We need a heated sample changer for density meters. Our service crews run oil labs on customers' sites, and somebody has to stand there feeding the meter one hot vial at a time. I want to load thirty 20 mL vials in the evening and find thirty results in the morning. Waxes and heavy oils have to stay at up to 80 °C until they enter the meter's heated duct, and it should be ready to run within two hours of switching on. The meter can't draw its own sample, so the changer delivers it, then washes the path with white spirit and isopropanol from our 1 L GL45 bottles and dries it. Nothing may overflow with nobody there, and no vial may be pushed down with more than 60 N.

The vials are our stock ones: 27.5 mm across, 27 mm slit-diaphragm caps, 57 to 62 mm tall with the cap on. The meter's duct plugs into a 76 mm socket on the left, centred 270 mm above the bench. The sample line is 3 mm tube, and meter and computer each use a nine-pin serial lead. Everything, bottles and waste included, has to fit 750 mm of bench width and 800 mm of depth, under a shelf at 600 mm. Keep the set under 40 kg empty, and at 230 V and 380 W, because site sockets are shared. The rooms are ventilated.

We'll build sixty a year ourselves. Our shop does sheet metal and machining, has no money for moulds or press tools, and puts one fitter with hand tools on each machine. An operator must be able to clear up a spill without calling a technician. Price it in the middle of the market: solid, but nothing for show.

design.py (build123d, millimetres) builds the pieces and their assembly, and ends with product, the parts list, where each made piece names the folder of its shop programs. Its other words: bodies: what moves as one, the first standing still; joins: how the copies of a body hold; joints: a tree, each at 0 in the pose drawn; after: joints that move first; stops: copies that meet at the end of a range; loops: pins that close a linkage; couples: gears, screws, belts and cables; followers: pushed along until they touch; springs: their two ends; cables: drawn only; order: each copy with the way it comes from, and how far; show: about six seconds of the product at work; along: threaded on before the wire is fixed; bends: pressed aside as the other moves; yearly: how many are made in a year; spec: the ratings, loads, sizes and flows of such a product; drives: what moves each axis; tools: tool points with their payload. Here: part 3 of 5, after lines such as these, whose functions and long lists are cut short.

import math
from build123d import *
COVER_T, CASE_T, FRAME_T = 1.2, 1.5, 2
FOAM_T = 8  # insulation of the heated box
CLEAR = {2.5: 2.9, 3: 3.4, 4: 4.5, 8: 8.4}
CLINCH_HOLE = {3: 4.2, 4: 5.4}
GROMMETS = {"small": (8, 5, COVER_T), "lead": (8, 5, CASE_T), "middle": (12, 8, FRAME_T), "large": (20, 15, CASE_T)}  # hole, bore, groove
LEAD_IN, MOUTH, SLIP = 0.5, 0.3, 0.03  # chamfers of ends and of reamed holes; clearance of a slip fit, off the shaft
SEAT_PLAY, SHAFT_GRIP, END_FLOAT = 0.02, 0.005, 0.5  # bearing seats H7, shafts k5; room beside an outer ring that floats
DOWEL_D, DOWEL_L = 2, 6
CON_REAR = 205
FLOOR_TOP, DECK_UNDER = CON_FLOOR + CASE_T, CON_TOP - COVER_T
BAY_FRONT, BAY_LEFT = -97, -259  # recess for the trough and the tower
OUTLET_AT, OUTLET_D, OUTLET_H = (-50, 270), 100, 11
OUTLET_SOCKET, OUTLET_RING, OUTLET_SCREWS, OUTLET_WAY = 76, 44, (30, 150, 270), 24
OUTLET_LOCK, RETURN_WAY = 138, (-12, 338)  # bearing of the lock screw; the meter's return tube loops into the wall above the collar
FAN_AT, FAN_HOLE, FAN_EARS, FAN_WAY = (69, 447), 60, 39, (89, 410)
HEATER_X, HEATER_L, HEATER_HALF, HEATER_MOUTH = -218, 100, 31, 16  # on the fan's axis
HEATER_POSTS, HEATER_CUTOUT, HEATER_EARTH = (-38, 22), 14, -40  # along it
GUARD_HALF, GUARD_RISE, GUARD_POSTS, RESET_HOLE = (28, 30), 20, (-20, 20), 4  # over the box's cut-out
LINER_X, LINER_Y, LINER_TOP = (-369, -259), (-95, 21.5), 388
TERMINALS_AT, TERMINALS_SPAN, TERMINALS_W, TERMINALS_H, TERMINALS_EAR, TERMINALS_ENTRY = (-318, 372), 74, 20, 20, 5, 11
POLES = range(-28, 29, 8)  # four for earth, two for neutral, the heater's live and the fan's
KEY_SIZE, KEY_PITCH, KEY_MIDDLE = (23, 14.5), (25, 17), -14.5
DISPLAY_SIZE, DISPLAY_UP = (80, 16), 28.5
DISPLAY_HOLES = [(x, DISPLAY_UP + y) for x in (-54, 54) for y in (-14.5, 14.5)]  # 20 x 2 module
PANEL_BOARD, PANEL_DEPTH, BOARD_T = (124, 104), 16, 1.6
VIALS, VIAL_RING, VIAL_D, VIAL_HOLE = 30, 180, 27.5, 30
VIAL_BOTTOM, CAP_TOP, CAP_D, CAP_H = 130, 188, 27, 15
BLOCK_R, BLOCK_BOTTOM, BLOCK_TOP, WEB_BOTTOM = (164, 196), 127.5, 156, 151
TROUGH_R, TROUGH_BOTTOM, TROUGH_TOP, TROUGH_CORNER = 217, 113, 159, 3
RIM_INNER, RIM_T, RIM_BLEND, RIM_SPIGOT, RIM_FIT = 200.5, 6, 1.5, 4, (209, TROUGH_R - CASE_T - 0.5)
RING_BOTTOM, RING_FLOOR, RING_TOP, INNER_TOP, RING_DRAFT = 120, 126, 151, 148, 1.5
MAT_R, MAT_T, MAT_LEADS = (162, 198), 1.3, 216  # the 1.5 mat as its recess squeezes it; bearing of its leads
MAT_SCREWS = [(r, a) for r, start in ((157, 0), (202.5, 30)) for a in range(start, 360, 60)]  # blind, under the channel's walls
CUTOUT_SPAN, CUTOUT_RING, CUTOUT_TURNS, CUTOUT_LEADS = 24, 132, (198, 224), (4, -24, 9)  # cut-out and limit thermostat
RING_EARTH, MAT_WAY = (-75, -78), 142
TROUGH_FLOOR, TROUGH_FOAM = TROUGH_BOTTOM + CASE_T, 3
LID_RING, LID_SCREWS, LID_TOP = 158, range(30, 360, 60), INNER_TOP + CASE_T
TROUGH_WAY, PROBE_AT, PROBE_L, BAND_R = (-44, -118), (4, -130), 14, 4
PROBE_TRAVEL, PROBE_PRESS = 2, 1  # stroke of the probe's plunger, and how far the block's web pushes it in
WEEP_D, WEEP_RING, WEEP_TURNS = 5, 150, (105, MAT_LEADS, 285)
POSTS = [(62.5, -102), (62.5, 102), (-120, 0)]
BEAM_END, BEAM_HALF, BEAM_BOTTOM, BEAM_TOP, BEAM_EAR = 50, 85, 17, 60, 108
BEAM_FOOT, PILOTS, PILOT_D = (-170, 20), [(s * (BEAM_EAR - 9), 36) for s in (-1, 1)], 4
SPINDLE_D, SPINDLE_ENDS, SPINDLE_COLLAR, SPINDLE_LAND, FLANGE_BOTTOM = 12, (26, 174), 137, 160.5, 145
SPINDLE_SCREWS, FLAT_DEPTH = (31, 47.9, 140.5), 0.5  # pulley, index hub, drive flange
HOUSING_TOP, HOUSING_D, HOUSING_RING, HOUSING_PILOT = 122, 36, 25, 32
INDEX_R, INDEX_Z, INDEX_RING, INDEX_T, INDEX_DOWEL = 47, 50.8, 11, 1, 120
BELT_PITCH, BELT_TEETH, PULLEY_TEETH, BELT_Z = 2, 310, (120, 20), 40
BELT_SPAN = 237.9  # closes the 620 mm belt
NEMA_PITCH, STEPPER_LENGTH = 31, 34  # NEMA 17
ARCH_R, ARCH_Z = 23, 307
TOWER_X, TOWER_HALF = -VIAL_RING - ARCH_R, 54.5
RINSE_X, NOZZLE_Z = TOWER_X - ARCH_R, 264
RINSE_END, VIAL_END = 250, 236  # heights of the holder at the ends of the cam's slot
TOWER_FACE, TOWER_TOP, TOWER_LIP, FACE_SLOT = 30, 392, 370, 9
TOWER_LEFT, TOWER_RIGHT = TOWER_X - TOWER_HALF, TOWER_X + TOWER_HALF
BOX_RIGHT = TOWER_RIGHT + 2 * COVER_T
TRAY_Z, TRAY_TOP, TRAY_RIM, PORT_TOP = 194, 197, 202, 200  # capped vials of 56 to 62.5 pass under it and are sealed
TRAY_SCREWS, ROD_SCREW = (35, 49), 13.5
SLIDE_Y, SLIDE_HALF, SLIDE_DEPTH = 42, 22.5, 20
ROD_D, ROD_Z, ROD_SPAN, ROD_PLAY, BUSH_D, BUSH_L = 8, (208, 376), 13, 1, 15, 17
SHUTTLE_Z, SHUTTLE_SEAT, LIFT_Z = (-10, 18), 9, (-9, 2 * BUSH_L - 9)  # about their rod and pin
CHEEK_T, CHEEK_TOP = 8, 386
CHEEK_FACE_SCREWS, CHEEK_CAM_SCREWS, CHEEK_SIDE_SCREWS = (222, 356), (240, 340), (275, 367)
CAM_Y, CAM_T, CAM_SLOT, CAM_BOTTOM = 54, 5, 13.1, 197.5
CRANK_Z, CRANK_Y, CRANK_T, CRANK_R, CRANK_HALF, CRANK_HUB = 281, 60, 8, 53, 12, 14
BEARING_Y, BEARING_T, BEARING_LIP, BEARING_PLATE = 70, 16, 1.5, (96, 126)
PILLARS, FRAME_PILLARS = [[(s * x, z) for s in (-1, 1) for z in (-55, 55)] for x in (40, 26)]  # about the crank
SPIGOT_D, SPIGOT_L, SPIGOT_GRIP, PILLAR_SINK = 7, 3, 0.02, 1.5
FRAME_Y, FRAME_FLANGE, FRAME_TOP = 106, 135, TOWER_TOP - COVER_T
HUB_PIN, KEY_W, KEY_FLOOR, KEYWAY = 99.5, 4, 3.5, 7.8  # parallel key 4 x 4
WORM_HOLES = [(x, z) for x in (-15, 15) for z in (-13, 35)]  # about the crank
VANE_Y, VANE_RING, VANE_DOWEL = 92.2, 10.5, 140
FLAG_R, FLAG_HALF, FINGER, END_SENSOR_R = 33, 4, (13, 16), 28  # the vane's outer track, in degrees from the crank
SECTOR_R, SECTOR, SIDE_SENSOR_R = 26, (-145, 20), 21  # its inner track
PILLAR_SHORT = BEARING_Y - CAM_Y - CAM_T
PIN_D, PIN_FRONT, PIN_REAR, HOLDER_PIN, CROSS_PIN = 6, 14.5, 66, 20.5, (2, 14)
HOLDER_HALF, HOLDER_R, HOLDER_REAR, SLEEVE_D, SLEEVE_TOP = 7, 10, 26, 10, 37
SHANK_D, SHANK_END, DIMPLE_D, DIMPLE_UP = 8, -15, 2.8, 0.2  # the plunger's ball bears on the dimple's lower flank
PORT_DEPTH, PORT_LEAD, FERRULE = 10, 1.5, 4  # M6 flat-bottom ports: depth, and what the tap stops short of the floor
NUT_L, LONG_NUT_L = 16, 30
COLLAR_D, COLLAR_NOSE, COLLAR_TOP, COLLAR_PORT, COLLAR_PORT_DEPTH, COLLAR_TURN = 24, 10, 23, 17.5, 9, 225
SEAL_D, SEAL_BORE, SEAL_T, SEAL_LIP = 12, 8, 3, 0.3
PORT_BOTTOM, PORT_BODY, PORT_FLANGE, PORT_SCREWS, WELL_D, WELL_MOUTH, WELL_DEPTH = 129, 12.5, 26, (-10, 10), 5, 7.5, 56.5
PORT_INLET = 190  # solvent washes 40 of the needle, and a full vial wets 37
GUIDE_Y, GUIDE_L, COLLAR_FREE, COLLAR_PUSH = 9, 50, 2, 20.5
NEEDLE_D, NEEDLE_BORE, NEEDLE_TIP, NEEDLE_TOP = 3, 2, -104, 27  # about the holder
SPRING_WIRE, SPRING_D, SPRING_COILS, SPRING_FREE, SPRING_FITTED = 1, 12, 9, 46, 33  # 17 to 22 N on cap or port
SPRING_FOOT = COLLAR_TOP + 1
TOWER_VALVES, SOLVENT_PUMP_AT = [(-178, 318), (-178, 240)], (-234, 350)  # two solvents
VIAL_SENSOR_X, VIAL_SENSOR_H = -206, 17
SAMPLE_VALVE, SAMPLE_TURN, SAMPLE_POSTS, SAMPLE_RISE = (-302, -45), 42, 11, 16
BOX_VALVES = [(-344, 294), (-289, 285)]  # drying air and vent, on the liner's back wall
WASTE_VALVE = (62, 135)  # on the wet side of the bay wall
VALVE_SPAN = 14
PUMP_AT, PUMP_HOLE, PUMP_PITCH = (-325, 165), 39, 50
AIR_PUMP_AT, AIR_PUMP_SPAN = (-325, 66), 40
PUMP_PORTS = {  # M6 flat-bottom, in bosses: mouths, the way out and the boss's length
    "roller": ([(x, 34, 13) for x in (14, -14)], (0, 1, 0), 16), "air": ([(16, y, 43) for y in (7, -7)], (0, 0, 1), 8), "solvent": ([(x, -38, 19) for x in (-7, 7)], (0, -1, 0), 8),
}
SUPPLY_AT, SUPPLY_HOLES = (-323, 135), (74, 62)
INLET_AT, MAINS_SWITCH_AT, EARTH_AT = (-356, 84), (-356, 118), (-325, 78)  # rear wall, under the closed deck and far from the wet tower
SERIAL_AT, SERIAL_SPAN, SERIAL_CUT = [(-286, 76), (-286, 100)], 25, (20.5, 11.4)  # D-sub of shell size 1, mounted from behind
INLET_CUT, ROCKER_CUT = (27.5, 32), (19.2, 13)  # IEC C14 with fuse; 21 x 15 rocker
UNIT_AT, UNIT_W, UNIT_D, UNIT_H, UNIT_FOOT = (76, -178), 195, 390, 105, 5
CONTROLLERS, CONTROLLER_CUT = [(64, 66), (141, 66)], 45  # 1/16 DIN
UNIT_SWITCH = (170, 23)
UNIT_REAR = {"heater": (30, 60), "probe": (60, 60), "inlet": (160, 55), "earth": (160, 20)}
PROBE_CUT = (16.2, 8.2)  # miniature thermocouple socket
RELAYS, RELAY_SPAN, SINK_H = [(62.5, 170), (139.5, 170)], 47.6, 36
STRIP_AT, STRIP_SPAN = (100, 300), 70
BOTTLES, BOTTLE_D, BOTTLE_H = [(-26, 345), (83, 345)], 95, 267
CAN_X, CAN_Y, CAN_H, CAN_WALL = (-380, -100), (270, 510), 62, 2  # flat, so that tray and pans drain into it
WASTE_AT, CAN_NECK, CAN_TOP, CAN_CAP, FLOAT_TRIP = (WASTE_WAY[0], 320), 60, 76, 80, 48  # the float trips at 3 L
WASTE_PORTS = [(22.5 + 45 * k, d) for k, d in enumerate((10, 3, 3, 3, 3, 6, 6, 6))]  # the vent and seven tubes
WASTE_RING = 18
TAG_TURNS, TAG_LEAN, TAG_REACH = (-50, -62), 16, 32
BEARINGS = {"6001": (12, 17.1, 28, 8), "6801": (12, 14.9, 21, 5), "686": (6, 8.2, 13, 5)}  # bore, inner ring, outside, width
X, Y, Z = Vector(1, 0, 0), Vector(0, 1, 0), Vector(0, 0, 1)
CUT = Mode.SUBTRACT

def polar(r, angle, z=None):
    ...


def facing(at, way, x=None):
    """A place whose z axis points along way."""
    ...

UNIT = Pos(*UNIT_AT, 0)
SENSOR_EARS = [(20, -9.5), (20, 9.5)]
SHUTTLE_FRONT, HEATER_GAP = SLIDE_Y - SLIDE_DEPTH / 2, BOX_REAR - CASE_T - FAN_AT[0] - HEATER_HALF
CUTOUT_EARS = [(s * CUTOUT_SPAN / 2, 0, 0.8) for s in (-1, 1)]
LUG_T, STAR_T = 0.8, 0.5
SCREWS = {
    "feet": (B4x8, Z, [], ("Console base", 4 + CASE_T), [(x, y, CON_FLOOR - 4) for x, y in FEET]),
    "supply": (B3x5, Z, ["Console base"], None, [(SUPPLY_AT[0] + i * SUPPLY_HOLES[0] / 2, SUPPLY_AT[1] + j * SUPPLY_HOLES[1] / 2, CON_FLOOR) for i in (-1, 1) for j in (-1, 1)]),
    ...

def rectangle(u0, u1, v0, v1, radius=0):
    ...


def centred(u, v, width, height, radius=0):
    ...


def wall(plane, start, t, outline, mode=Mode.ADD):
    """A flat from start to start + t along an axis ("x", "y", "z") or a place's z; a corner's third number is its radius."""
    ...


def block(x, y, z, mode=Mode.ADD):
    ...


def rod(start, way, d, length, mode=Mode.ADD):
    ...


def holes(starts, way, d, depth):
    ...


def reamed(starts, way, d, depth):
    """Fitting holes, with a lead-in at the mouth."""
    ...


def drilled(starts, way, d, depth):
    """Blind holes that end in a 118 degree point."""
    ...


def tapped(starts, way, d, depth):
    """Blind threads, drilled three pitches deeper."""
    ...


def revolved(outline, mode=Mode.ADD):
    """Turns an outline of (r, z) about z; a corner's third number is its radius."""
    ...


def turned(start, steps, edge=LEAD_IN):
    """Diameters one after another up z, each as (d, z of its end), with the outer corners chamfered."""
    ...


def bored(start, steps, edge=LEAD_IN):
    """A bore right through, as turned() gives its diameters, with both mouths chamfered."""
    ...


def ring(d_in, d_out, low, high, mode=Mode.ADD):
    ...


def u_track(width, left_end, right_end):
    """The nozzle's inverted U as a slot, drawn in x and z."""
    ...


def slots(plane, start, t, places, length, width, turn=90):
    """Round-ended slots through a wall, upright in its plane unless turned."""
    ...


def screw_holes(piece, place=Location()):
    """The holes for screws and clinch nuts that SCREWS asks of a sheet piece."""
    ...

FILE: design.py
def make_trough_floor_insulation():
    with BuildPart() as foam:
        ring(HOUSING_D + 4, 2 * (TROUGH_R - 6), TROUGH_FLOOR, TROUGH_FLOOR + TROUGH_FOAM)
        holes([(x, y, TROUGH_FLOOR) for x, y in POSTS], Z, 17, TROUGH_FOAM)
        holes([polar(r, a, TROUGH_FLOOR) for r, a in MAT_SCREWS], Z, 8, TROUGH_FOAM)
        holes([(*TROUGH_WAY, TROUGH_FLOOR)], Z, 28, TROUGH_FOAM)
        holes([(*PROBE_AT, TROUGH_FLOOR), *(polar(WEEP_RING, a, TROUGH_FLOOR) for a in WEEP_TURNS)], Z, 14, TROUGH_FOAM)
        wall(Rot(0, 0, MAT_LEADS), TROUGH_FLOOR, TROUGH_FOAM, rectangle(MAT_WAY - 10, MAT_R[0] + 14, -14, 14, 5), CUT)  # nothing holds damp under the mat's leads
    return foam.part


WRAP_R, WRAP_Z, WRAP_ANGLE = TROUGH_R - CASE_T - FOAM_T, (TROUGH_FLOOR + 4, TROUGH_TOP - RIM_T - RIM_SPIGOT - 1), 359.5


def make_trough_wall_insulation():
    with BuildPart() as foam:
        with BuildSketch(Plane.XZ):
            Polygon(*(corner[:2] for corner in rectangle(WRAP_R, WRAP_R + FOAM_T, *WRAP_Z)), align=None)
        revolve(axis=Axis.Z, revolution_arc=WRAP_ANGLE)
    return foam.part


# Nozzle drive
def make_cheek():
    half, (front, rear) = CHEEK_T / 2, (TOWER_FACE, CAM_Y)
    with BuildPart() as cheek:
        block((-half, half), (front, rear), (TRAY_TOP, CHEEK_TOP))
        reamed([(half, SLIDE_Y, z) for z in ROD_Z], -X, ROD_D, CHEEK_T)
        holes([(-half, SLIDE_Y, z) for z in CHEEK_SIDE_SCREWS], X, 3, CHEEK_T)
        holes([(0, front, z) for z in ROD_Z], Y, 3, SLIDE_Y - front)
        tapped([(0, front, z) for z in CHEEK_FACE_SCREWS], Y, 3, 7)
        tapped([(0, rear, z) for z in CHEEK_CAM_SCREWS], -Y, 3, 7)
        tapped([(0, y, TRAY_TOP) for y in TRAY_SCREWS], Z, 3, 6)
    return cheek.part


def make_shuttle_block():
    """Runs on a shift rod by a long ball bush. The lift rods don't bottom in it: they are locked once the cheeks have set its place."""
    half = SLIDE_DEPTH / 2
    with BuildPart() as shuttle:
        block((-SLIDE_HALF, SLIDE_HALF), (-half, half), SHUTTLE_Z)
        reamed([(SLIDE_HALF, 0, 0)], -X, BUSH_D, 2 * SLIDE_HALF)
        reamed([(s * ROD_SPAN, 0, SHUTTLE_Z[1]) for s in (-1, 1)], -Z, ROD_D, SHUTTLE_Z[1] - SHUTTLE_SEAT)
        holes([(s * ROD_SPAN, -half, ROD_SCREW) for s in (-1, 1)], Y, 3, half)
    return shuttle.part


def make_lift_block():
    """Two bushes in line on each rod take the nozzle's moment. The cross pin is punched out through the wider hole above it."""
    half, (d, length) = SLIDE_DEPTH / 2, CROSS_PIN
    with BuildPart() as lift:
        block((-SLIDE_HALF, SLIDE_HALF), (-half, half), LIFT_Z)
        reamed([(s * ROD_SPAN, 0, LIFT_Z[1]) for s in (-1, 1)], -Z, BUSH_D, LIFT_Z[1] - LIFT_Z[0])
        reamed([(0, half, 0)], -Y, PIN_D, SLIDE_DEPTH)
        rod((0, 0, LIFT_Z[0]), Z, d, LIFT_Z[1] - LIFT_Z[0], CUT)
        rod((0, 0, LIFT_Z[1]), -Z, d + 1, LIFT_Z[1] - length / 2 - 1, CUT)
    return lift.part


def make_nozzle_pin():
    """Carries the holder in front of the lift block, and both rollers behind it. Two cross pins set the needle's reach and hold it plumb."""
    with BuildPart() as pin:
        turned(PIN_FRONT, [(PIN_D - 0.01, PIN_REAR - 0.1)], 0.3)
        tapped([(0, 0, PIN_REAR - 0.1)], -Z, 3, 8)
        holes([(PIN_D, 0, z) for z in (HOLDER_PIN, SLIDE_Y)], -X, CROSS_PIN[0], 2 * PIN_D)
    return pin.part


def make_roller_spacer():
    with BuildPart() as spacer:
        ring(PIN_D + 0.1, 8, 0, CAM_Y - SLIDE_Y - SLIDE_DEPTH / 2)
    return spacer.part


def make_short_pillar():
    """Its spigot is pressed into the bearing plate."""
    with BuildPart() as pillar:
        turned(0, [(10, PILLAR_SHORT), (SPIGOT_D + SPIGOT_GRIP, PILLAR_SHORT + SPIGOT_L)], 0.3)
        rod((0, 0, 0), Z, 4.2, PILLAR_SHORT + SPIGOT_L, CUT)
    return pillar.part

def make_cam_plate(stock=0):
    """Its slot leads the nozzle; the slot's ends are reached only if a sensor fails. stock: what the laser leaves in the slot for the mill."""
    with BuildPart() as plate:
        wall("y", CAM_Y, CAM_T, rectangle(TOWER_LEFT, TOWER_RIGHT, CAM_BOTTOM, CHEEK_TOP, 2))
        extrude(u_track(CAM_SLOT - 2 * stock, RINSE_END + 0.05, VIAL_END + 0.05), amount=CRANK_Y, dir=Y, mode=CUT)
        holes([(x, CAM_Y, z) for x, _, z in SCREWS["pillars"][4]], Y, 4, CAM_T)
        screw_holes("Cam plate")
    return plate.part


def make_crank():
    seat = ARCH_R - 1
    with BuildPart() as crank:
        with BuildSketch() as outline:
            Circle(CRANK_HUB)
            Rectangle(CRANK_R, 2 * CRANK_HALF, align=(Align.MIN, Align.CENTER))
            fillet(outline.vertices().filter_by_position(Axis.X, 1, CRANK_HUB - 1), 6)
            fillet(outline.vertices().group_by(Axis.X)[-1], 4)
            with Locations((CRANK_R, 0)):
                SlotCenterToCenter(2 * (CRANK_R - seat), CAM_SLOT, mode=CUT)
        extrude(amount=CRANK_T)
        reamed([(0, 0, CRANK_T)], -Z, SPINDLE_D, CRANK_T)
        block((-KEYWAY, 0), (-KEY_W / 2, KEY_W / 2), (0, CRANK_T), CUT)
        rod((0, 0, CRANK_T / 2), -X, 4, CRANK_HUB + 1, CUT)
    return crank.part


def make_crank_shaft():
    front, shoulder, rear = CRANK_Y, VANE_Y + INDEX_T, FRAME_Y - 1
    with BuildPart() as shaft:
        turned(front, [(SPINDLE_D - 0.02, BEARING_Y), (SPINDLE_D + SHAFT_GRIP, BEARING_Y + BEARING_T), (14.8, shoulder), (27, rear)], 0.3)
        holes([(0, 0, rear)], -Z, 8, 12.5)
        revolved([(0, rear - 1), (4, rear - 1), (5, rear), (0, rear)], CUT)
        drilled([(0, 0, rear)], -Z, 7.8, 13.5)
        with BuildSketch(Plane.YZ.offset(-KEY_FLOOR)):
            with Locations((0, front)):
                SlotOverall(2 * CRANK_T, KEY_W, rotation=90)
        extrude(amount=-KEY_W, mode=CUT)
        rod((14, 0, HUB_PIN), -X, 3, 28, CUT)
        drilled([polar(VANE_RING, VANE_DOWEL, shoulder)], Z, DOWEL_D, DOWEL_L)
        tapped([(0, s * VANE_RING, shoulder) for s in (-1, 1)], Z, 3, 6)
    return shaft.part


def make_vane(stock=0):
    """The sector, the flag and a finger on each side of it. stock: what the laser leaves in the dowel's hole for the reamer."""
    with BuildPart() as vane:
        with BuildSketch():
            Circle(15)
            for r, start, end in ((SECTOR_R, *SECTOR), (FLAG_R, -FLAG_HALF, FLAG_HALF), (FLAG_R, *FINGER), (FLAG_R, -FINGER[1], -FINGER[0])):
                with BuildLine():
                    rim = CenterArc((0, 0), r, start, end - start)
                    Polyline(rim @ 1, (0, 0), rim @ 0)
                make_face()
            Circle(7.5, mode=CUT)
        extrude(amount=INDEX_T)
        holes([(0, s * VANE_RING, 0) for s in (-1, 1)], Z, CLEAR[3], INDEX_T)
        rod(polar(VANE_RING, VANE_DOWEL, 0), Z, DOWEL_D - 2 * stock, INDEX_T, CUT)
    return vane.part


CRANK_SENSOR_HOLES = [(x - TOWER_X, CRANK_Z - z) for x, _, z in SCREWS["crank sensors"][4]]


def make_bearing_plate():
    """One sliding seat for both 6801 bearings: the front one stands on its lip, the rear one floats. It also carries the crank's three sensors."""
    seat = BEARINGS["6801"][2] + SEAT_PLAY
    with BuildPart() as plate:
        wall("z", 0, BEARING_T, centred(0, 0, *BEARING_PLATE, 8))
        bored(0, [(19, BEARING_LIP), (seat, BEARING_T)], 0.3)
        holes([(x, y, 0) for x, y in PILLARS], Z, 4.2, BEARING_T)
        reamed([(x, y, 0) for x, y in PILLARS], Z, SPIGOT_D, SPIGOT_L + 1)
        holes([(x, y, BEARING_T) for x, y in PILLARS], -Z, 8, PILLAR_SINK)
        tapped([(x, y, BEARING_T) for x, y in FRAME_PILLARS], -Z, 4, 9.5)
        tapped([(x, y, BEARING_T) for x, y in CRANK_SENSOR_HOLES], -Z, 3, 7)
    return plate.part


def make_bearing_spacer():
    """Stands between the inner rings."""
    width = BEARINGS["6801"][3]
    with BuildPart() as spacer:
        ring(SPINDLE_D + 0.1, 14.8, BEARING_LIP + width, BEARING_T - width)
    return spacer.part


# Nozzle
def make_holder():
    with BuildPart() as holder:
        with BuildSketch(Plane.XY.offset(-HOLDER_HALF)):
            Circle(HOLDER_R)
            Rectangle(2 * HOLDER_R, HOLDER_REAR, align=(Align.CENTER, Align.MIN))
        extrude(amount=2 * HOLDER_HALF)
        reamed([(0, 0, HOLDER_HALF)], -Z, SHANK_D, 2 * HOLDER_HALF)
        reamed([(0, GUIDE_Y, HOLDER_HALF)], -Z, 4, 2 * HOLDER_HALF)
        reamed([(0, HOLDER_REAR, 0)], -Y, PIN_D, HOLDER_REAR - PIN_FRONT + 0.5)
        rod((0, HOLDER_PIN, HOLDER_HALF), -Z, CROSS_PIN[0], 2 * HOLDER_HALF, CUT)
        rod((0, 0, 0), X, 5, HOLDER_R, CUT)
    return holder.part


def tube_port(mouth, way, depth=PORT_DEPTH):
    """An M6 flat-bottom port for 3 mm tube."""
    rod(mouth, way, 6, depth - PORT_LEAD, CUT)
    rod(mouth, way, 5, depth, CUT)


def make_nozzle_body():
    """Its shoulder seats on the holder, held down by the ball plunger; a blocked needle pushes it up and out at about 35 N."""
    with BuildPart() as body:
        turned(SHANK_END, [(SHANK_D - SLIP, HOLDER_HALF), (SLEEVE_D, SLEEVE_TOP - 2), (16, SLEEVE_TOP)], 0.3)
        rod((0, 0, SHANK_END), Z, NEEDLE_D + 0.05, NEEDLE_TOP - SHANK_END, CUT)
        tube_port((0, 0, SLEEVE_TOP), -Z)
        with Locations(facing((SHANK_D / 2, 0, DIMPLE_UP), -X)):
            Cone(DIMPLE_D / 2, 0, DIMPLE_D / 2, align=(Align.CENTER, Align.CENTER, Align.MIN), mode=CUT)
    return body.part


def make_needle():
    """Its point is cut at 45 degrees."""
    r = NEEDLE_D / 2
    with BuildPart() as needle:
        ring(NEEDLE_BORE, NEEDLE_D, NEEDLE_TIP, NEEDLE_TOP)
        wall("y", -r, NEEDLE_D, [(-r - 1, NEEDLE_TIP - 1), (r + 1, NEEDLE_TIP - 1), (r + 1, NEEDLE_TIP + NEEDLE_D + 1)], CUT)
    return needle.part


PORT_WAY = Vector(*polar(1, COLLAR_TURN))


def make_collar():
    """Seals on cap or port; air comes in at its side and flows down round the needle.
    A lip at the mouth of its recess bites into the seal."""
    mouth = PORT_WAY * COLLAR_D / 2 + Z * COLLAR_PORT
    with BuildPart() as collar:
        turned(SEAL_T / 2, [(SEAL_D + 2.5, COLLAR_NOSE), (COLLAR_D, COLLAR_TOP)], 0.3)
        for d, low, high in ((SEAL_D - 2 * SEAL_LIP, 0, SEAL_T), (SEAL_D, SEAL_T - 1, SEAL_T), (4, 0, COLLAR_PORT + 1), (NEEDLE_D + 0.1, 0, COLLAR_TOP), (5.6, COLLAR_TOP - 2, COLLAR_TOP)):
            rod((0, 0, low), Z, d, high - low, CUT)
        tube_port(mouth, -PORT_WAY, COLLAR_PORT_DEPTH)
        rod(mouth, -PORT_WAY, 1.5, COLLAR_D / 2, CUT)
        tapped([(0, GUIDE_Y, COLLAR_TOP)], -Z, 3, 6)
    return collar.part


def make_spring_seat():
    """Centres the spring, and keeps the O-ring in."""
    with BuildPart() as seat:
        turned(COLLAR_TOP, [(SPRING_D + 1.5, SPRING_FOOT), (SPRING_D - 2 * SPRING_WIRE - 0.4, SPRING_FOOT + 3)], 0.2)
        rod((0, 0, COLLAR_TOP), Z, NEEDLE_D + 0.2, 10, CUT)
    return seat.part


def make_collar_spring():
    with BuildPart() as spring:
        ring(SPRING_D - 2 * SPRING_WIRE, SPRING_D, 0, SPRING_FITTED)
    return spring.part


def make_rinse_port():
    """A well for the needle, with a funnel at its mouth. Solvent comes in close under the tray, and drains at its foot."""
    flat, funnel = PORT_BODY / 2 - FLAT_DEPTH, (WELL_MOUTH - WELL_D) / 2 / math.tan(math.radians(30))
    with BuildPart() as port:
        turned(PORT_BOTTOM, [(PORT_BODY, TRAY_TOP), (PORT_FLANGE, PORT_TOP)])
        holes([(x, 0, TRAY_TOP) for x in PORT_SCREWS], Z, 3, PORT_TOP - TRAY_TOP)
        drilled([(0, 0, PORT_TOP)], -Z, WELL_D, WELL_DEPTH)
        revolved([(0, PORT_TOP - funnel), (WELL_D / 2, PORT_TOP - funnel), (WELL_MOUTH / 2, PORT_TOP), (0, PORT_TOP)], CUT)
        tube_port((0, 0, PORT_BOTTOM), Z)
        rod((0, 0, PORT_BOTTOM), Z, 2, PORT_TOP - WELL_DEPTH - PORT_BOTTOM, CUT)
        block((-PORT_BODY, PORT_BODY), (flat, PORT_BODY), (PORT_INLET - 4, PORT_INLET + 4), CUT)
        rod((0, 0, PORT_INLET), Y, 3, flat, CUT)
    return port.part


RETURN_BEARING = math.degrees(math.atan2(OUTLET_AT[1] - RETURN_WAY[1], RETURN_WAY[0] - OUTLET_AT[0]))


def make_outlet_collar():
    """The socket of the meter's heated duct, which the screw in its rim locks; the return tube leaves through the rim."""
    thickness = (OUTLET_D - OUTLET_SOCKET) / 2
    with BuildPart() as collar:
        turned(0, [(OUTLET_D, OUTLET_H)], 1)
        bored(0, [(OUTLET_SOCKET, OUTLET_H)], 1)
        tapped([polar(OUTLET_RING, a, 0) for a in OUTLET_SCREWS], Z, 3, 7.6)
        for a, d in ((OUTLET_LOCK, 3), (RETURN_BEARING, 3.5)):
            rod(polar(OUTLET_D / 2, a, OUTLET_H / 2), polar(-1, a, 0), d, thickness + 1, CUT)
    return collar.part


# Standard parts
HEADS = {"ISO7380": {2.5: (4.7, 1.4), 3: (5.7, 1.65), 4: (7.6, 2.2)}, "ISO7045": {3: (5.6, 2.4)}, "ISO4762": {3: (5.5, 3), 4: (7, 4)}}
KEY_FLATS = {"ISO7380": {2.5: 1.5, 3: 2, 4: 2.5}, "ISO4762": {3: 2.5, 4: 3}, "ISO4026": {3: 1.5, 4: 2}}


def hexagon(flats, low, high, mode=Mode.ADD):
    with BuildSketch(Plane.XY.offset(low)) as section:
        RegularPolygon(flats / 2, 6, major_radius=False)
    extrude(section.sketch, amount=high - low, mode=mode)


def make_screw(standard, d, length):
    head, height = HEADS.get(standard, {}).get(d, (d, 0))
    crown = {"ISO7380": [(0.5, 0.15), (0.455, 0.4), (0.3, 1)], "ISO7045": [(0.5, 0.45), (0.42, 0.8), (0.29, 1)], "ISO4762": [(0.5, 0.9), (0.45, 1)], "ISO4026": []}[standard]
    outline = [(0, -length), (0.38 * d, -length), (d / 2, 0.12 * d - length), (d / 2, 0), (head / 2, 0), *((r * head, z * height) for r, z in crown), (0, height)]
    with BuildPart() as screw:
        revolved(list(dict.fromkeys(outline)))
        if standard == "ISO7045":
            for size in ((3, 0.7), (0.7, 3)):
                wall("z", height - 1.4, 1.4, centred(0, 0, *size), CUT)
        else:
            hexagon(KEY_FLATS[standard][d], height - (0.6 * height or 1.6), height, CUT)
    return screw.part


def make_nut(d, flats, height):
    with BuildPart() as nut:
        hexagon(flats, 0, height)
        revolved([(d / 2, 0), (flats / 2, 0), (flats * 0.6, flats / 14), (flats * 0.6, height - flats / 14), (flats / 2, height), (d / 2, height)], Mode.INTERSECT)
    return nut.part


def make_ring(bore, outside, height):
    """A washer, standoff, ball bush or bearing ring."""
    with BuildPart() as part:
        ring(bore, outside, 0, height)
    return part.part


def make_bearing(size):
    bore, inner, outside, width = BEARINGS[size]
    return make_ring(bore, inner, width), make_ring(inner + 0.5, outside, width)


def make_pin(d, length):
    with BuildPart() as pin:
        turned(0, [(d, length)], d / 16)
    return pin.part


def make_pilot_pin():
    """Its knurl clinches in the sheet, and its head lies behind it."""
    with BuildPart() as pin:
        turned(-0.8, [(PILOT_D + 2, 0), (PILOT_D + 0.1, CASE_T)], 0.2)
        turned(0, [(PILOT_D, 8)])
    return pin.part


def make_spring_pin(d, length):
    """ISO 8752, about its middle."""
    with BuildPart() as pin:
        turned(-length / 2, [(d, length / 2)], d / 10)
        rod((0, 0, -length / 2), Z, 0.6 * d, length, CUT)
        block((0, d), (-0.06 * d, 0.06 * d), (-length / 2, length / 2), CUT)
    return pin.part


def make_hexagon_post(d, flats, length, stud, depth):
    """A male-female standoff, or a jack post."""
    with BuildPart() as post:
        hexagon(flats, 0, length)
        turned(-stud, [(d, 1)], 0.3)
        rod((0, 0, length), -Z, d, depth, CUT)
    return post.part


def make_ball_plunger():
    """Its ball is drawn fixed, as far out as the dimple lets it come."""
    ball = 1.5
    with BuildPart() as plunger:
        turned(-12, [(5, 0)], 0.4)
        with Locations((0, 0, DIMPLE_D / 2 + 0.05 - ball * math.sqrt(2) - DIMPLE_UP)):
            Sphere(ball)
        block((-3, 3), (-0.4, 0.4), (-12, -11.1), CUT)
    return plunger.part


def make_barb(d, flats, tail):
    """A fitting with a 3 mm thread and a sealing ring, for a tube of that bore."""
    with BuildPart() as barb:
        hexagon(flats, 0, 3)
        turned(-3, [(d, 1), (tail, 3 + 2 * tail)], 0.2)
        rod((0, 0, -3), Z, 0.6 * tail, 6 + 2 * tail, CUT)
    return barb.part


def make_clinch_nut(d):
    with BuildPart() as nut:
        ring(d, CLINCH_HOLE[d], -0.9, 0)
        ring(d, {3: 6.3, 4: 7.9}[d], 0, d / 2)
    return nut.part


def make_key():
    with BuildPart() as key:
        with BuildSketch(Plane.YZ.offset(-KEY_FLOOR)):
            with Locations((0, CRANK_T / 2)):
                SlotOverall(CRANK_T, KEY_W, rotation=90)
        extrude(amount=-KEY_W)
    return key.part


def make_guide_screw():
    with BuildPart() as screw:
        turned(-5, [(3, 0), (3.95, GUIDE_L), (7, GUIDE_L + 3)], 0.3)
        hexagon(2.5, GUIDE_L + 1, GUIDE_L + 3, CUT)
    return screw.part


def make_o_ring():
    with BuildPart() as o_ring:
        Torus((NEEDLE_D + 1.5) / 2, 0.75)
    return o_ring.part


def make_collar_seal():
    """A flat ring of 12 x 8 x 3, as the collar's lip pinches it."""
    r, neck = SEAL_D / 2, SEAL_D / 2 - SEAL_LIP
    with BuildPart() as seal:
        revolved([(SEAL_BORE / 2, 0), (r, 0), (r, SEAL_T / 2), (neck, SEAL_T / 2), (neck, SEAL_T - 1), (r, SEAL_T - 1), (r, SEAL_T), (SEAL_BORE / 2, SEAL_T)])
    return seal.part


def make_gland():
    with BuildPart() as gland:
        turned(-8, [(12, 5.5), (16.8, 22)], 1)
        hexagon(15, 0, 3.5)
        rod((0, 0, -8), Z, 7, 30, CUT)
    return gland.part


def make_tube_nut(length=NUT_L):
    """Its ferrule's tip is at z = 0."""
    with BuildPart() as nut:
        turned(0, [(4.6, FERRULE), (6, 11.5), (8, length)], 0.3)
        rod((0, 0, 0), Z, 3.1, length, CUT)
    return nut.part


def make_grommet(size):
    hole, bore, groove = GROMMETS[size]
    lip = hole / 2 + 2
    with BuildPart() as grommet:
        revolved([(bore / 2, 1.5), (lip, 1.5, 0.7), (lip, 0), (hole / 2, 0), (hole / 2, -groove), (lip - 1, -groove), (hole / 2, -groove - 1.5), (bore / 2, -groove - 1.5)])
    return grommet.part


def make_rubber_foot(d, height):
    with BuildPart() as foot:
        revolved([(4.5, 0), (d / 2 - 2, 0, 1.5), (d / 2, height), (2.2, height), (2.2, height - 4), (4.5, height - 4)])
    return foot.part


def make_stick_on_foot():
    with BuildPart() as foot:
        revolved([(0, -UNIT_FOOT), (5, -UNIT_FOOT), (6, 0), (0, 0)])
    return foot.part


# Table drive
PITCH_R = [teeth * BELT_PITCH / (2 * math.pi) for teeth in PULLEY_TEETH]
BELT_BACK, BELT_LAND, BELT_TOOTH = 0.376, 0.254, [(-0.6, 0), (-0.3, 0.68), (0.3, 0.68), (0.6, 0)]
BELT_LEAN = math.asin((PITCH_R[0] - PITCH_R[1]) / BELT_SPAN)


def on_belt(s, out):
    """The point s along the belt, clockwise from the top of the motor's pulley, and out from its pitch line."""
    run, small = BELT_SPAN * math.cos(BELT_LEAN), PITCH_R[1] * (math.pi - 2 * BELT_LEAN)
    large, top = PITCH_R[0] * (math.pi + 2 * BELT_LEAN), math.pi / 2 + BELT_LEAN
    for x, r, angle, arc in ((-BELT_SPAN, PITCH_R[1], top, 0), (0, PITCH_R[0], top, large), (-BELT_SPAN, PITCH_R[1], -top, small + 1)):
        turn = angle - min(s, arc) / r
        along = max(s - arc, 0)
        if along <= run:
            return x + (r + out) * math.cos(turn) + along * math.sin(turn), (r + out) * math.sin(turn) - along * math.cos(turn)
        s = along - run


def make_belt():
    teeth = [on_belt((k + 0.5) * BELT_PITCH + u, -BELT_LAND - depth) for k in range(BELT_TEETH) for u, depth in BELT_TOOTH]
    top = math.degrees(math.pi / 2 + BELT_LEAN)
    large, small = [[Vector(x, 0) + Vector(polar(r + BELT_BACK, a)) for a in (top, middle, -top)] for x, r, middle in ((0, PITCH_R[0], 0), (-BELT_SPAN, PITCH_R[1], 180))]
    with BuildPart() as belt:
        with BuildLine() as back:
            ThreePointArc(*large)
            ThreePointArc(*small)
            Line(large[0], small[0])
            Line(large[2], small[2])
        extrude(Face(back.wire(), [Wire.make_polygon(teeth)]), amount=3, dir=Z, both=True)
    return belt.part


def pulley_teeth(size, first, low, high):
    """GT2 grooves; the first lies at that bearing."""
    r, step = PITCH_R[size] - BELT_LAND - 0.02, 360 / PULLEY_TEETH[size]
    groove = [(-0.72, 0), (-0.42, 0.75), (0.42, 0.75), (0.72, 0)]
    wall("z", low, high - low, [polar(r - depth, first + k * step + math.degrees(u / PITCH_R[size])) for k in range(PULLEY_TEETH[size]) for u, depth in groove])


def first_groove(size):
    x = (0, -BELT_SPAN)[size]
    px, py = on_belt((BELT_TEETH * (0.5, 0.995)[size] // 1 + 0.5) * BELT_PITCH, 0)
    return math.degrees(math.atan2(py, px - x))


def make_table_pulley():
    with BuildPart() as pulley:
        pulley_teeth(0, first_groove(0), BELT_Z - 3.7, BELT_Z + 3.7)
        turned(SPINDLE_ENDS[0], [(28, BELT_Z)])
        rod((0, 0, SPINDLE_ENDS[0]), Z, SPINDLE_D, 20, CUT)
        rod((0, 0, SPINDLE_SCREWS[0]), X, 4, 15, CUT)
    return pulley.part


def make_motor_pulley():
    with BuildPart() as pulley:
        pulley_teeth(1, first_groove(1), BELT_Z - 3.5, BELT_Z + 3.5)
        rod((0, 0, BELT_Z - 3.5), -Z, 16, 1)
        rod((0, 0, BELT_Z + 3.5), Z, 16, 8)
        rod((0, 0, BELT_Z - 4.5), Z, 5, 16, CUT)
        rod((0, 0, BELT_Z + 8), X, 3, 9, CUT)
    return pulley.part


NEMA_HOLES = [(i * NEMA_PITCH / 2, j * NEMA_PITCH / 2, 0) for i in (-1, 1) for j in (-1, 1)]


def make_stepper():
    with BuildPart() as motor:
        for low, high, corner in ((-STEPPER_LENGTH, 9 - STEPPER_LENGTH, 4), (9 - STEPPER_LENGTH, -8, 7), (-8, 0, 4)):
            wall("z", low, high - low, centred(0, 0, 42.3, 42.3, corner))
        rod((0, 0, 0), Z, 22, 2)
        block((-8, 8), (21, 27), (1 - STEPPER_LENGTH, 8 - STEPPER_LENGTH))  # six-way socket
        rod((0, 0, -28), Z, 5.06, 30, CUT)
        holes(NEMA_HOLES, -Z, 3, 4.5)
    return motor.part


def make_stepper_shaft():
    with BuildPart() as shaft:
        rod((0, 0, -27.9), Z, 5, 51.9)
        block((2, 3), (-3, 3), (6, 24), CUT)
    return shaft.part


def make_fork_sensor():
    with BuildPart() as sensor:
        block((0, 24), (-3.5, 3.5), (0, 13.4))
        wall("z", 0, 3, centred(SENSOR_EARS[0][0], 0, 6.5, 25.4, 3))
        block((0, 13), (-3.5, 3.5), (4.2, 9.2), CUT)
        holes([(x, y, 0) for x, y in SENSOR_EARS], Z, 3.2, 3)
    return sensor.part


def make_vial_sensor():
    with BuildPart() as sensor:
        wall("z", -VIAL_SENSOR_H, VIAL_SENSOR_H, centred(0, 0, 9, 21, 1))
        holes([(4.5, y, 4 - VIAL_SENSOR_H) for y in (-2.5, 2.5)], -X, 3, 0.5)
        holes([(0, y, 0) for y in (-7.5, 7.5)], -Z, 3, 6)
    return sensor.part


def make_worm_motor():
    with BuildPart() as motor:
        wall("z", -33, 33, rectangle(-20, 20, -18, 40, 3))
        rod((0, 40, -16.5), Y, 31.5, 52)
        rod((0, 0, 0), Z, 13, 1)
        rod((0, 0, -28), Z, 8.06, 29, CUT)
        holes([(x, y, 0) for x, y in WORM_HOLES], -Z, 4, 7)
    return motor.part


def make_worm_shaft():
    with BuildPart() as shaft:
        rod((0, 0, 27.9), -Z, 8, 42.9)
        rod((4, 0, HUB_PIN - FRAME_Y - FRAME_T), -X, 3, 8, CUT)
    return shaft.part


PUMP_HOLES = [(i * PUMP_PITCH / 2, j * PUMP_PITCH / 2, 0) for i in (-1, 1) for j in (-1, 1)]


def pump_ports(kind):
    mouths, way, length = PUMP_PORTS[kind]
    for mouth in mouths:
        rod(mouth, -Vector(way), 11, length)
        tube_port(mouth, -Vector(way))


def make_pump():
    with BuildPart() as pump:
        wall("z", 0, 3, centred(0, 0, 60, 60, 5))
        turned(3, [(52, 24)], 1)
        turned(-64, [(33, -26), (37, 0)], 1)
        pump_ports("roller")
        rod((0, 0, 6), Z, 38, 18, CUT)
        rod((0, 0, -20), Z, 6.06, 26, CUT)
        holes(PUMP_HOLES, Z, CLEAR[3], 3)
    return pump.part


def make_pump_rotor():
    with BuildPart() as rotor:
        rod((0, 0, -19.9), Z, 6, 42)
        for z in (6.5, 21):
            rod((0, 0, z), Z, 37, 2)
        for a in (0, 120, 240):
            rod(polar(12, a, 8), Z, 12, 14)
    return rotor.part


def make_air_pump():
    with BuildPart() as pump:
        wall("z", 0, 6, centred(0, 0, AIR_PUMP_SPAN + 12, 26, 3))
        wall("x", 2, 26, centred(0, 20, 30, 30, 4))
        rod((2, 0, 19), -X, 27.5, 40)
        pump_ports("air")
        holes([(s * AIR_PUMP_SPAN / 2, 0, 0) for s in (-1, 1)], Z, 3, 5.5)
    return pump.part


SOLVENT_PUMP_THREADS = [(0, s * AIR_PUMP_SPAN / 2, 0) for s in (-1, 1)]


def make_solvent_pump():
    with BuildPart() as pump:
        wall("z", 0, 6, centred(0, 0, 26, AIR_PUMP_SPAN + 12, 3))
        wall("y", -30, 26, centred(0, 20, 30, 30, 4))
        rod((0, -4, 19), Y, 27.5, 40)
        pump_ports("solvent")
        holes(SOLVENT_PUMP_THREADS, Z, 3, 5.5)
    return pump.part


def make_fan_motor():
    with BuildPart() as motor:
        wall("z", -FRAME_T, FRAME_T, centred(0, 0, 2 * FAN_EARS + 10, 14, 5))
        rod((0, 0, 0), -Z, FAN_HOLE + 2, FRAME_T)
        turned(-52, [(46, -FRAME_T)], 2)
        rod((0, 0, -40), Z, 4.06, 40, CUT)
        holes([(s * FAN_EARS, 0, 0) for s in (-1, 1)], -Z, CLEAR[3], FRAME_T)
    return motor.part


def make_fan_wheel():
    """Five pitched blades, which run in the heater's mouth."""
    middle = BOX_RIGHT - HEATER_X - (HEATER_L - HEATER_MOUTH) / 2
    with BuildPart() as wheel:
        with Locations((0, 0, middle)):
            with PolarLocations(17, 5):
                Box(24, 18, 0.8, rotation=(30, 0, 0))
            Cylinder(FAN_HOLE / 2 - 2, 12, mode=Mode.INTERSECT)
            Cylinder(10, 11)
        rod((0, 0, -39.9), Z, 4, 40 + middle)
    return wheel.part


def make_valve_body():
    with BuildPart() as body:
        wall("z", 0, 14, centred(0, 0, 20, 20, 2))
        rod((0, -17, 8), Y, 7, 34)
        turned(14, [(6, 40), (9, 42)])  # core tube and its nut
        rod((0, -17, 8), Y, 3.1, 34, CUT)
        holes([(s * VALVE_SPAN / 2, 0, 0) for s in (-1, 1)], Z, 3, 6)
    return body.part


def make_valve_coil():
    with BuildPart() as coil:
        turned(14, [(19, 40)], 1)
        rod((0, 0, 14), Z, 6, 26, CUT)
    return coil.part


def make_sample_valve_body():
    with BuildPart() as body:
        wall("z", 0, 26, centred(0, 0, 34, 34, 1))
        turned(26, [(10, 88), (14, 92)])  # core tube and its nut
        for s in (-1, 1):
            rod((s * SAMPLE_POSTS, 0, 0), -Z, 7, SAMPLE_RISE)
        for way in (-Y, Y, X):
            rod(way * 16 + Z * 9, way, 10, 7)
            rod(Z * 9, way, 3.1, 23, CUT)
        holes([(s * SAMPLE_POSTS, 0, -SAMPLE_RISE) for s in (-1, 1)], Z, 3, 7)
    return body.part


def make_sample_valve_coil():
    with BuildPart() as coil:
        turned(26, [(33, 88)], 1.5)
        rod((0, 0, 26), Z, 10, 62, CUT)
    return coil.part


MANIFOLD_PORTS = [(12, 8, 8), (12, -8, 8), (-12, 8, 8), (0, -18, 8)]


def make_manifold():
    with BuildPart() as manifold:
        wall("z", 0, 14, centred(0, 0, 24, 36, 2))
        rod(MANIFOLD_PORTS[0], -X, 3.1, 24, CUT)
        rod(MANIFOLD_PORTS[1], -X, 3.1, 13, CUT)
        rod((0, -18, 8), Y, 3.1, 26, CUT)
        holes([(0, y, 0) for y in (-6, 6)], Z, 3, 5.5)
    return manifold.part


def make_needle_valve():
    with BuildPart() as valve:
        turned(-24, [(6, -9), (8, 0), (13, 2), (9, 3), (13, 16)], 0.4)
        rod((0, 0, -24), Z, 3.1, 12, CUT)
        rod((0, 0, -13), X, 1.5, 4, CUT)  # air inlet
    return valve.part


def make_dryer():
    with BuildPart() as dryer:
        turned(-18, [(6, -10), (12, 0), (44, 14), (40, 112), (44, 126)], 1)
        revolved([(0, -18), (1.55, -18), (1.55, 4), (18, 4), (18, 122), (1.55, 122), (1.55, 126), (0, 126)], CUT)
    return dryer.part


# Heaters and electrics
def make_heater_mat():
    with BuildPart() as mat:
        ring(2 * MAT_R[0] + 2, 2 * MAT_R[1] - 2, RING_BOTTOM, RING_BOTTOM + MAT_T)
    return mat.part


HEATER_THREADS = {  # size, mouths, way and depth
    "posts": (3, [(x, HEATER_HALF + HEATER_GAP, 0) for x in HEATER_POSTS], -Y, 9),
    "cut-out": (3, [(HEATER_CUTOUT, -HEATER_HALF, s * CUTOUT_SPAN / 2) for s in (-1, 1)], Y, 4.6),
    "guard": (3, [(0, -HEATER_HALF, z) for z in GUARD_POSTS], Y, 4.6),
    "earth": (4, [(HEATER_EARTH, -HEATER_HALF, 0)], Y, 7),
}


def make_box_heater():
    """A finned tunnel of 0.1 m2 about a PTC element; all the fan's air goes through it."""
    half, end = HEATER_HALF, HEATER_L / 2
    with BuildPart() as heater:
        block((-end, end), (-half, half), (-half, half))
        rod((end, 0, 0), -X, FAN_HOLE - 1, HEATER_MOUTH, CUT)
        with GridLocations(1, 6, 1, 9), Locations((0, 0, -16), (0, 0, 16)):
            Box(HEATER_L, 4.8, 23, mode=CUT)
        for x in HEATER_POSTS:
            rod((x, half, 0), Y, 10, HEATER_GAP)
        for d, mouths, way, depth in HEATER_THREADS.values():
            holes(mouths, way, d, depth)
    return heater.part


def make_thermostat(reset=False):
    """With a reset button, a cut-out. The insulated receptacles on its two tabs are drawn with it."""
    side, end, height = CUTOUT_LEADS
    with BuildPart() as thermostat:
        wall("z", 0, 0.8, centred(0, 0, CUTOUT_SPAN + 7, 8, 3))
        turned(0, [(17, 3), (15, 11), *[(3, 15)] * reset])
        for x in (-side, side):
            wall("y", end, -4 - end, centred(x, height, 7, 3.5, 1))
        holes([(x, y, 0) for x, y, _ in CUTOUT_EARS], Z, CLEAR[3], 0.8)
    return thermostat.part


BAND_FOOT = WEB_BOTTOM + 0.2 - LID_TOP - BAND_R


def make_block_probe():
    """Its sealed flange lies on the trough's lid, at z = 0. The band stands on a sprung plunger, drawn pushed in by the block's web."""
    head = BAND_FOOT - 1
    stop = head - (PROBE_TRAVEL - PROBE_PRESS)
    with BuildPart() as probe:
        turned(-PROBE_L, [(8, -10), (12, 0), (18, 0.6)], 0.2)
        rod((0, 0, stop), Z, 2 * BAND_R + 1.5, PROBE_L, CUT)
        turned(stop, [(3, head), (2 * BAND_R + 1, BAND_FOOT)], 0.2)
    return probe.part


def make_probe_band():
    """The junction is this sprung bow, which slides on the block's web."""
    with BuildPart() as band:
        with BuildSketch(Plane.XZ), Locations((0, BAND_FOOT)):
            Circle(BAND_R)
            Circle(BAND_R - 0.15, mode=CUT)
            Rectangle(2 * BAND_R, BAND_R, align=(Align.CENTER, Align.MAX), mode=CUT)
        extrude(amount=1.5, both=True)
    return band.part


def make_terminal_block():
    """Its clamps and screws lie sunk in the ceramic, out of a finger's reach."""
    with BuildPart() as terminals:
        wall("z", 0, TERMINALS_EAR, centred(0, 0, TERMINALS_SPAN + 8, TERMINALS_W, 3))
        wall("z", 0, TERMINALS_H, centred(0, 0, len(POLES) * POLES.step + 1, TERMINALS_W))
        for s in (-1, 1):
            holes([(x, s * TERMINALS_W / 4, TERMINALS_H) for x in POLES], -Z, 4.5, 5)
            holes([(x, s * TERMINALS_W / 2, TERMINALS_ENTRY) for x in POLES], -s * Y, 3.5, 4)
        holes([(s * TERMINALS_SPAN / 2, 0, 0) for s in (-1, 1)], Z, CLEAR[3], TERMINALS_EAR)
    return terminals.part


def make_lug(d):
    """A ring terminal; with a junction in its barrel, a probe."""
    with BuildPart() as lug:
        rod((0, 0, 0), Z, 2 * d + 0.5, LUG_T)
        block((0, 7), (-1.5, 1.5), (0, LUG_T))
        rod((6, 0, 2.1), X, 4, 10)
        rod((0, 0, 0), Z, d + 0.3, LUG_T, CUT)
    return lug.part


SUPPLY_THREADS = [(i * SUPPLY_HOLES[0] / 2, j * SUPPLY_HOLES[1] / 2, 0) for i in (-1, 1) for j in (-1, 1)]


def make_supply():
    with BuildPart() as supply:
        block((-49.5, 49.5), (-41, 41), (0, 30))
        block((36, 49.5), (-39, 39), (18, 30), CUT)  # terminals
        holes([(43, y, 18) for y in range(-20, 21, 10)], -Z, 6, 2)
        slots("z", 28, 2, [(x, 0) for x in range(-40, 30, 8)], 64, 4)
        holes(SUPPLY_THREADS, Z, 3, 5)
    return supply.part


def snap_in(width, height, depth, t=CASE_T):
    """The body of a unit that snaps into a panel at z = 0, with a barb on each side."""
    block((-width / 2, width / 2), (-height / 2, height / 2), (-depth, 0))
    for s in (-1, 1):
        wall("y", -height / 5, 2 * height / 5, [(s * width / 2, -t), (s * (width / 2 + 0.6), -t), (s * width / 2, -t - 5)])


def make_inlet():
    with BuildPart() as inlet:
        wall("z", 0, 3, centred(0, 0, 31, 36, 2))
        snap_in(INLET_CUT[0] - 0.2, INLET_CUT[1] - 0.2, 24)
        wall("z", -14, 17, [(-12, -3), (12, -3), (12, 8), (7, 13), (-7, 13), (-12, 8)], CUT)
        wall("z", 2.5, 0.5, centred(0, -10.5, 24, 9), CUT)  # fuse drawer
        for x, y in ((-7, 3), (7, 3), (0, 7)):
            block((x - 1, x + 1), (y - 2, y + 2), (-32, -1))
    return inlet.part


def make_rocker_switch():
    with BuildPart() as switch:
        wall("z", 0, 2, centred(0, 0, 21, 15, 0.8))
        snap_in(19, 12.7, 11)
        wall("y", -5, 10, [(-8.3, 2), (8.3, 2), (8.3, 3), (0, 3.4), (-8.3, 5.1)])
        for x in (-3.5, 3.5):
            block((x - 0.4, x + 0.4), (-2.4, 2.4), (-17.1, -11))
    return switch.part


SERIAL_THREADS, JACK_THREAD = [(s * SERIAL_SPAN / 2, 0, 0) for s in (-1, 1)], (2.845, 0.635)  # 4-40 UNC


def make_serial_socket():
    """Its flange lies behind the wall at z = 0, and has two threaded inserts."""
    with BuildPart() as socket:
        wall("z", -1, 1, centred(0, 0, 30.8, 12.5, 1))
        wall("z", 0, 6, [(-8.5, 4, 1.5), (-7.3, -4, 1.5), (7.3, -4, 1.5), (8.5, 4, 1.5)])
        wall("z", -9, 8, [(-9.9, 5.35, 2), (-8.2, -5.35, 2), (8.2, -5.35, 2), (9.9, 5.35, 2)])
        for x, y, _ in SERIAL_THREADS:
            rod((x, y, -1), -Z, 5, 4)
        holes([(2.77 * k / 2, 1.4 if k % 2 == 0 else -1.4, 6) for k in range(-4, 5)], -Z, 1.1, 5)
        holes(SERIAL_THREADS, -Z, JACK_THREAD[0], 5)
    return socket.part

def make_controller():
    with BuildPart() as controller:
        wall("z", 0, 2, centred(0, 0, 48, 48, 1))
        snap_in(CONTROLLER_CUT - 0.3, CONTROLLER_CUT - 0.3, 60)
        wall("z", 1.5, 0.5, rectangle(-23, 23, -13, 23), CUT)
        for x in (-15.5, -5, 5.5, 16):
            wall("z", 2, 0.3, centred(x, -18, 8, 4, 1.5))
        for x in (-17, 17):
            block((x - 4, x + 4), (-20, 20), (-60, -54), CUT)  # terminals
    return controller.part


def make_controller_display():
    with BuildPart() as display:
        wall("z", 1.5, 0.5, rectangle(-23, 23, -13, 23))
        wall("z", 2, 0.3, centred(-15.5, -5, 10, 5, 2.4))  # mode key
    return display.part


def make_relay():
    with BuildPart() as relay:
        block((-22.5, 22.5), (-30, 30), (0, 23))
        for s in (-1, 1):
            block((-5, 5), (s * 19, s * 30), (3, 23), CUT)
        holes([(x, y, 23) for x in (-14, 14) for y in (-22, 22)], -Z, 8, 4)
        holes([(0, s * RELAY_SPAN / 2, 0) for s in (-1, 1)], Z, CLEAR[4], 3)
    return relay.part


def make_heat_sink():
    with BuildPart() as sink:
        block((-25, 25), (-40, 40), (0, SINK_H))
        block((-25, 25), (-51, 51), (0, 3))
        for x in (-21, -14.5, -8, 4.5, 11, 17.5):
            block((x, x + 3.5), (-40, 40), (3, SINK_H - 7), CUT)
        holes([(0, s * 46, 0) for s in (-1, 1)], Z, CLEAR[3], 3)
        holes([(0, s * RELAY_SPAN / 2, SINK_H) for s in (-1, 1)], -Z, 4, 7)
    return sink.part


def make_terminal_strip():
    with BuildPart() as strip:
        wall("z", 0, 7.5, centred(0, 0, STRIP_SPAN + 10, 22, 1))
        for x in range(-30, 31, 10):
            block((x - 0.8, x + 0.8), (-11, 11), (7.5, 14))
        holes([(s * STRIP_SPAN / 2, 0, 0) for s in (-1, 1)], Z, CLEAR[3], 7.5)
    return strip.part


def make_heater_plug():
    with BuildPart() as plug:
        turned(-12, [(9, -9), (12, 0), (20, 2), (13, 5), (18, 14), (15, 38), (11, 48)])
        block((-3, 3), (-9, 9), (41, 47))  # cable clamp
        rod((0, 0, 48), -Z, 7.2, 20, CUT)
    return plug.part


def make_probe_plug():
    with BuildPart() as plug:
        wall("z", 0, 1.5, centred(0, 0, PROBE_CUT[0] + 3, PROBE_CUT[1] + 4, 0.5))
        snap_in(PROBE_CUT[0] - 0.2, PROBE_CUT[1] - 0.2, 16)
        wall("y", -4, 8, [(-8, 1.5), (8, 1.5), (8, 19), (4, 24), (-4, 24), (-8, 19)])
        holes([(s * 8.2, -4, z) for s in (-1, 1) for z in range(8, 17, 2)], Y, 1.2, 8)  # grip ribs
    return plug.part


def make_key_switch():
    with BuildPart() as key:
        block((-6, 6), (-6, 6), (-PANEL_DEPTH, -4))
        wall("z", -4, 6, centred(0, 0, *KEY_SIZE, 1))
        chamfer(key.edges().group_by(Axis.Z)[-1], 0.5)
    return key.part


def make_display():
    with BuildPart() as display:
        wall("z", -9.6, BOARD_T, centred(0, DISPLAY_UP, 116, 37))
        wall("z", -8, 6.5, centred(0, DISPLAY_UP, 97, 27))
        for x, y in DISPLAY_HOLES:
            rod((x, y, -PANEL_DEPTH), Z, 5, PANEL_DEPTH - 9.6)
        holes([(x, y, -PANEL_DEPTH) for x, y in DISPLAY_HOLES], Z, 2.5, 6)
    return display.part


def make_display_glass():
    with BuildPart() as glass:
        wall("z", -1.5, 1.5, centred(0, DISPLAY_UP, DISPLAY_SIZE[0] + 2, DISPLAY_SIZE[1] + 2))
    return glass.part


# Glassware
def make_vial():
    r, neck, top = VIAL_D / 2, CAP_D / 2 - 1.5, CAP_TOP - VIAL_BOTTOM - 1.5
    with BuildPart() as vial:
        revolved([(0, 0), (r, 0, 1.5), (r, 38, 3), (neck, 42), (neck, top), (neck - 2, top), (neck - 2, 41.5), (r - 1.2, 37.5), (r - 1.2, 1.2), (0, 1.2)])
    return vial.part


def make_vial_cap():
    """The needle parts the four flaps of its cross-slit diaphragm; the collar's air passes by the slits' open ends."""
    top, inside = CAP_TOP - VIAL_BOTTOM, CAP_D / 2 - 1.5
    with BuildPart() as cap:
        revolved([(inside, top - CAP_H), (CAP_D / 2, top - CAP_H), (CAP_D / 2, top, 2), (9, top), (8, top - 0.4), (0, top - 0.4), (0, top - 0.6), (5, top - 0.6), (5, top - 1.5), (inside, top - 1.5)])
        for size in ((9, 0.1), (0.1, 9)):
            wall("z", top - 1, 1, centred(0, 0, *size), CUT)
    return cap.part


def make_bottle():
    r, top = BOTTLE_D / 2, BOTTLE_H - 6
    with BuildPart() as bottle:
        revolved([(0, 0), (r, 0, 8), (r, 190, 30), (22.5, 218, 10), (22.5, 226), (28, 229, 1.5), (28, 233, 1), (22.5, 233.5), (22.5, top), (17, top), (17, 219),
                  (r - 2.5, 188, 27), (r - 2.5, 4, 5), (0, 4)])
    return bottle.part


def make_bottle_cap():
    with BuildPart() as cap:
        revolved([(22.5, 234), (26, 234), (25.5, BOTTLE_H, 4), (4, BOTTLE_H), (4, BOTTLE_H + 6), (1.6, BOTTLE_H + 6), (1.6, BOTTLE_H - 6), (22.5, BOTTLE_H - 6)])
        holes([polar(28.1, a, BOTTLE_H) for a in range(0, 360, 20)], -Z, 6, 28)  # grip flutes
    return cap.part


def make_waste_can():
    t = CAN_WALL
    with BuildPart() as can:
        wall("z", 0, CAN_H, rectangle(*CAN_X, *CAN_Y, 20))
        fillet(can.edges().filter_by(Plane.XY), 8)
        offset(amount=-t, mode=CUT)
        rod((*WASTE_AT, CAN_H), Z, CAN_NECK, CAN_TOP - CAN_H)
        rod((*WASTE_AT, CAN_H - t), Z, CAN_NECK - 3 * t, CAN_TOP, CUT)
    return can.part


def make_waste_cap():
    """Grips each tube in a port of its own, with its end in the neck, above any level; the spigot takes the extraction hose."""
    r, (vent, bore) = CAN_NECK / 2, WASTE_PORTS[0]
    with BuildPart() as cap:
        revolved([(r, CAN_H + 2), (r + 4, CAN_H + 2), (r + 4, CAN_CAP, 2), (4, CAN_CAP), (4, CAN_TOP), (r, CAN_TOP)])
        rod(polar(WASTE_RING, vent, CAN_CAP), Z, bore + 2, 12)
        for a, d in WASTE_PORTS:
            rod(polar(WASTE_RING, a, CAN_TOP), Z, d, 20, CUT)
    return cap.part


def make_level_switch():
    with BuildPart() as switch:
        turned(FLOAT_TRIP - 16, [(14, FLOAT_TRIP - 14), (8, CAN_TOP - 4), (14, CAN_TOP), (8, CAN_CAP + 4)])
    return switch.part


def make_float():
    """Drawn at rest on its stem's collar."""
    with BuildPart() as bob:
        turned(FLOAT_TRIP - 14, [(24, FLOAT_TRIP + 4)], 2)
        rod((0, 0, FLOAT_TRIP - 14), Z, 9, 18, CUT)
    return bob.part


def make_tag_ring():
    with BuildPart() as ring_:
        with Locations((TAG_REACH - 18.3, 0, BOTTLE_H + 0.6)):
            Torus(18.3, 0.6)
    return ring_.part


def make_tag():
    with BuildPart() as tag:
        with BuildSketch(Plane.XZ.offset(-1.2)):
            with Locations((0, -26)):
                Ellipse(10, 30)
            Circle(0.65, mode=CUT)
        extrude(amount=2.4)
        wall("y", -1.2, 0.5, centred(0, -24, 7, 28, 1), CUT)  # label window
    return tag.part


def screw_places(size):
    return [facing(seat, -way) for kind, way, _, _, seats in SCREWS.values() if kind == size for seat in seats]


def seat_of(name):
    return SCREWS[name][4][0]


VIAL_PLACES = [Pos(*polar(VIAL_RING, 180 + k * 360 / VIALS, VIAL_BOTTOM)) for k in range(VIALS)]
BOTTLE_PLACES = [Pos(*place) * Rot(0, 0, turn) for place, turn in zip(BOTTLES, TAG_TURNS)]
SHUTTLES = [Pos(RINSE_X, SLIDE_Y, ROD_Z[0]), Pos(RINSE_X, SLIDE_Y, ROD_Z[1]) * Rot(0, 180, 0)]
PIN = facing((RINSE_X, 0, NOZZLE_Z), Y, -Z)
PLATE = facing((TOWER_X, 0, CRANK_Z), Y)
MOTOR = Pos(-BELT_SPAN, 0, BEAM_TOP) * Rot(180, 0, 0)
PUMP = facing((PUMP_AT[0], CON_REAR, PUMP_AT[1]), Y)
FAN = facing((BOX_RIGHT, *FAN_AT), -X, Z)
BLOCK_PROBE = Pos(*PROBE_AT, LID_TOP)
MAINS_SWITCH = facing((MAINS_SWITCH_AT[0], CON_REAR, MAINS_SWITCH_AT[1]), Y)
AIR_PUMP = Pos(*AIR_PUMP_AT, FLOOR_TOP)
SOLVENT_PUMP = facing((SOLVENT_PUMP_AT[0], CON_REAR - CASE_T, SOLVENT_PUMP_AT[1]), -Y)
SERIALS = [facing((x, CON_REAR - CASE_T, z), Y) for x, z in SERIAL_AT]
VALVES = [facing((BAY_LEFT + CASE_T, *WASTE_VALVE), X, Z), *(facing((x, CON_REAR - CASE_T, z), -Y) for x, z in TOWER_VALVES), *(facing((x, LINER_Y[1] - CASE_T, z), -Y) for x, z in BOX_VALVES)]
UNIT_FRONT = [UNIT * facing((x, 0, z), -Y) for x, z in (*CONTROLLERS, UNIT_SWITCH)]
INLETS = [facing((INLET_AT[0], CON_REAR, INLET_AT[1]), Y, -X), UNIT * facing((UNIT_REAR["inlet"][0], UNIT_D, UNIT_REAR["inlet"][1]), Y, -X)]
RELAY_PLACES = [UNIT * Pos(*place, UNIT_FOOT + CASE_T + SINK_H) for place in RELAYS]
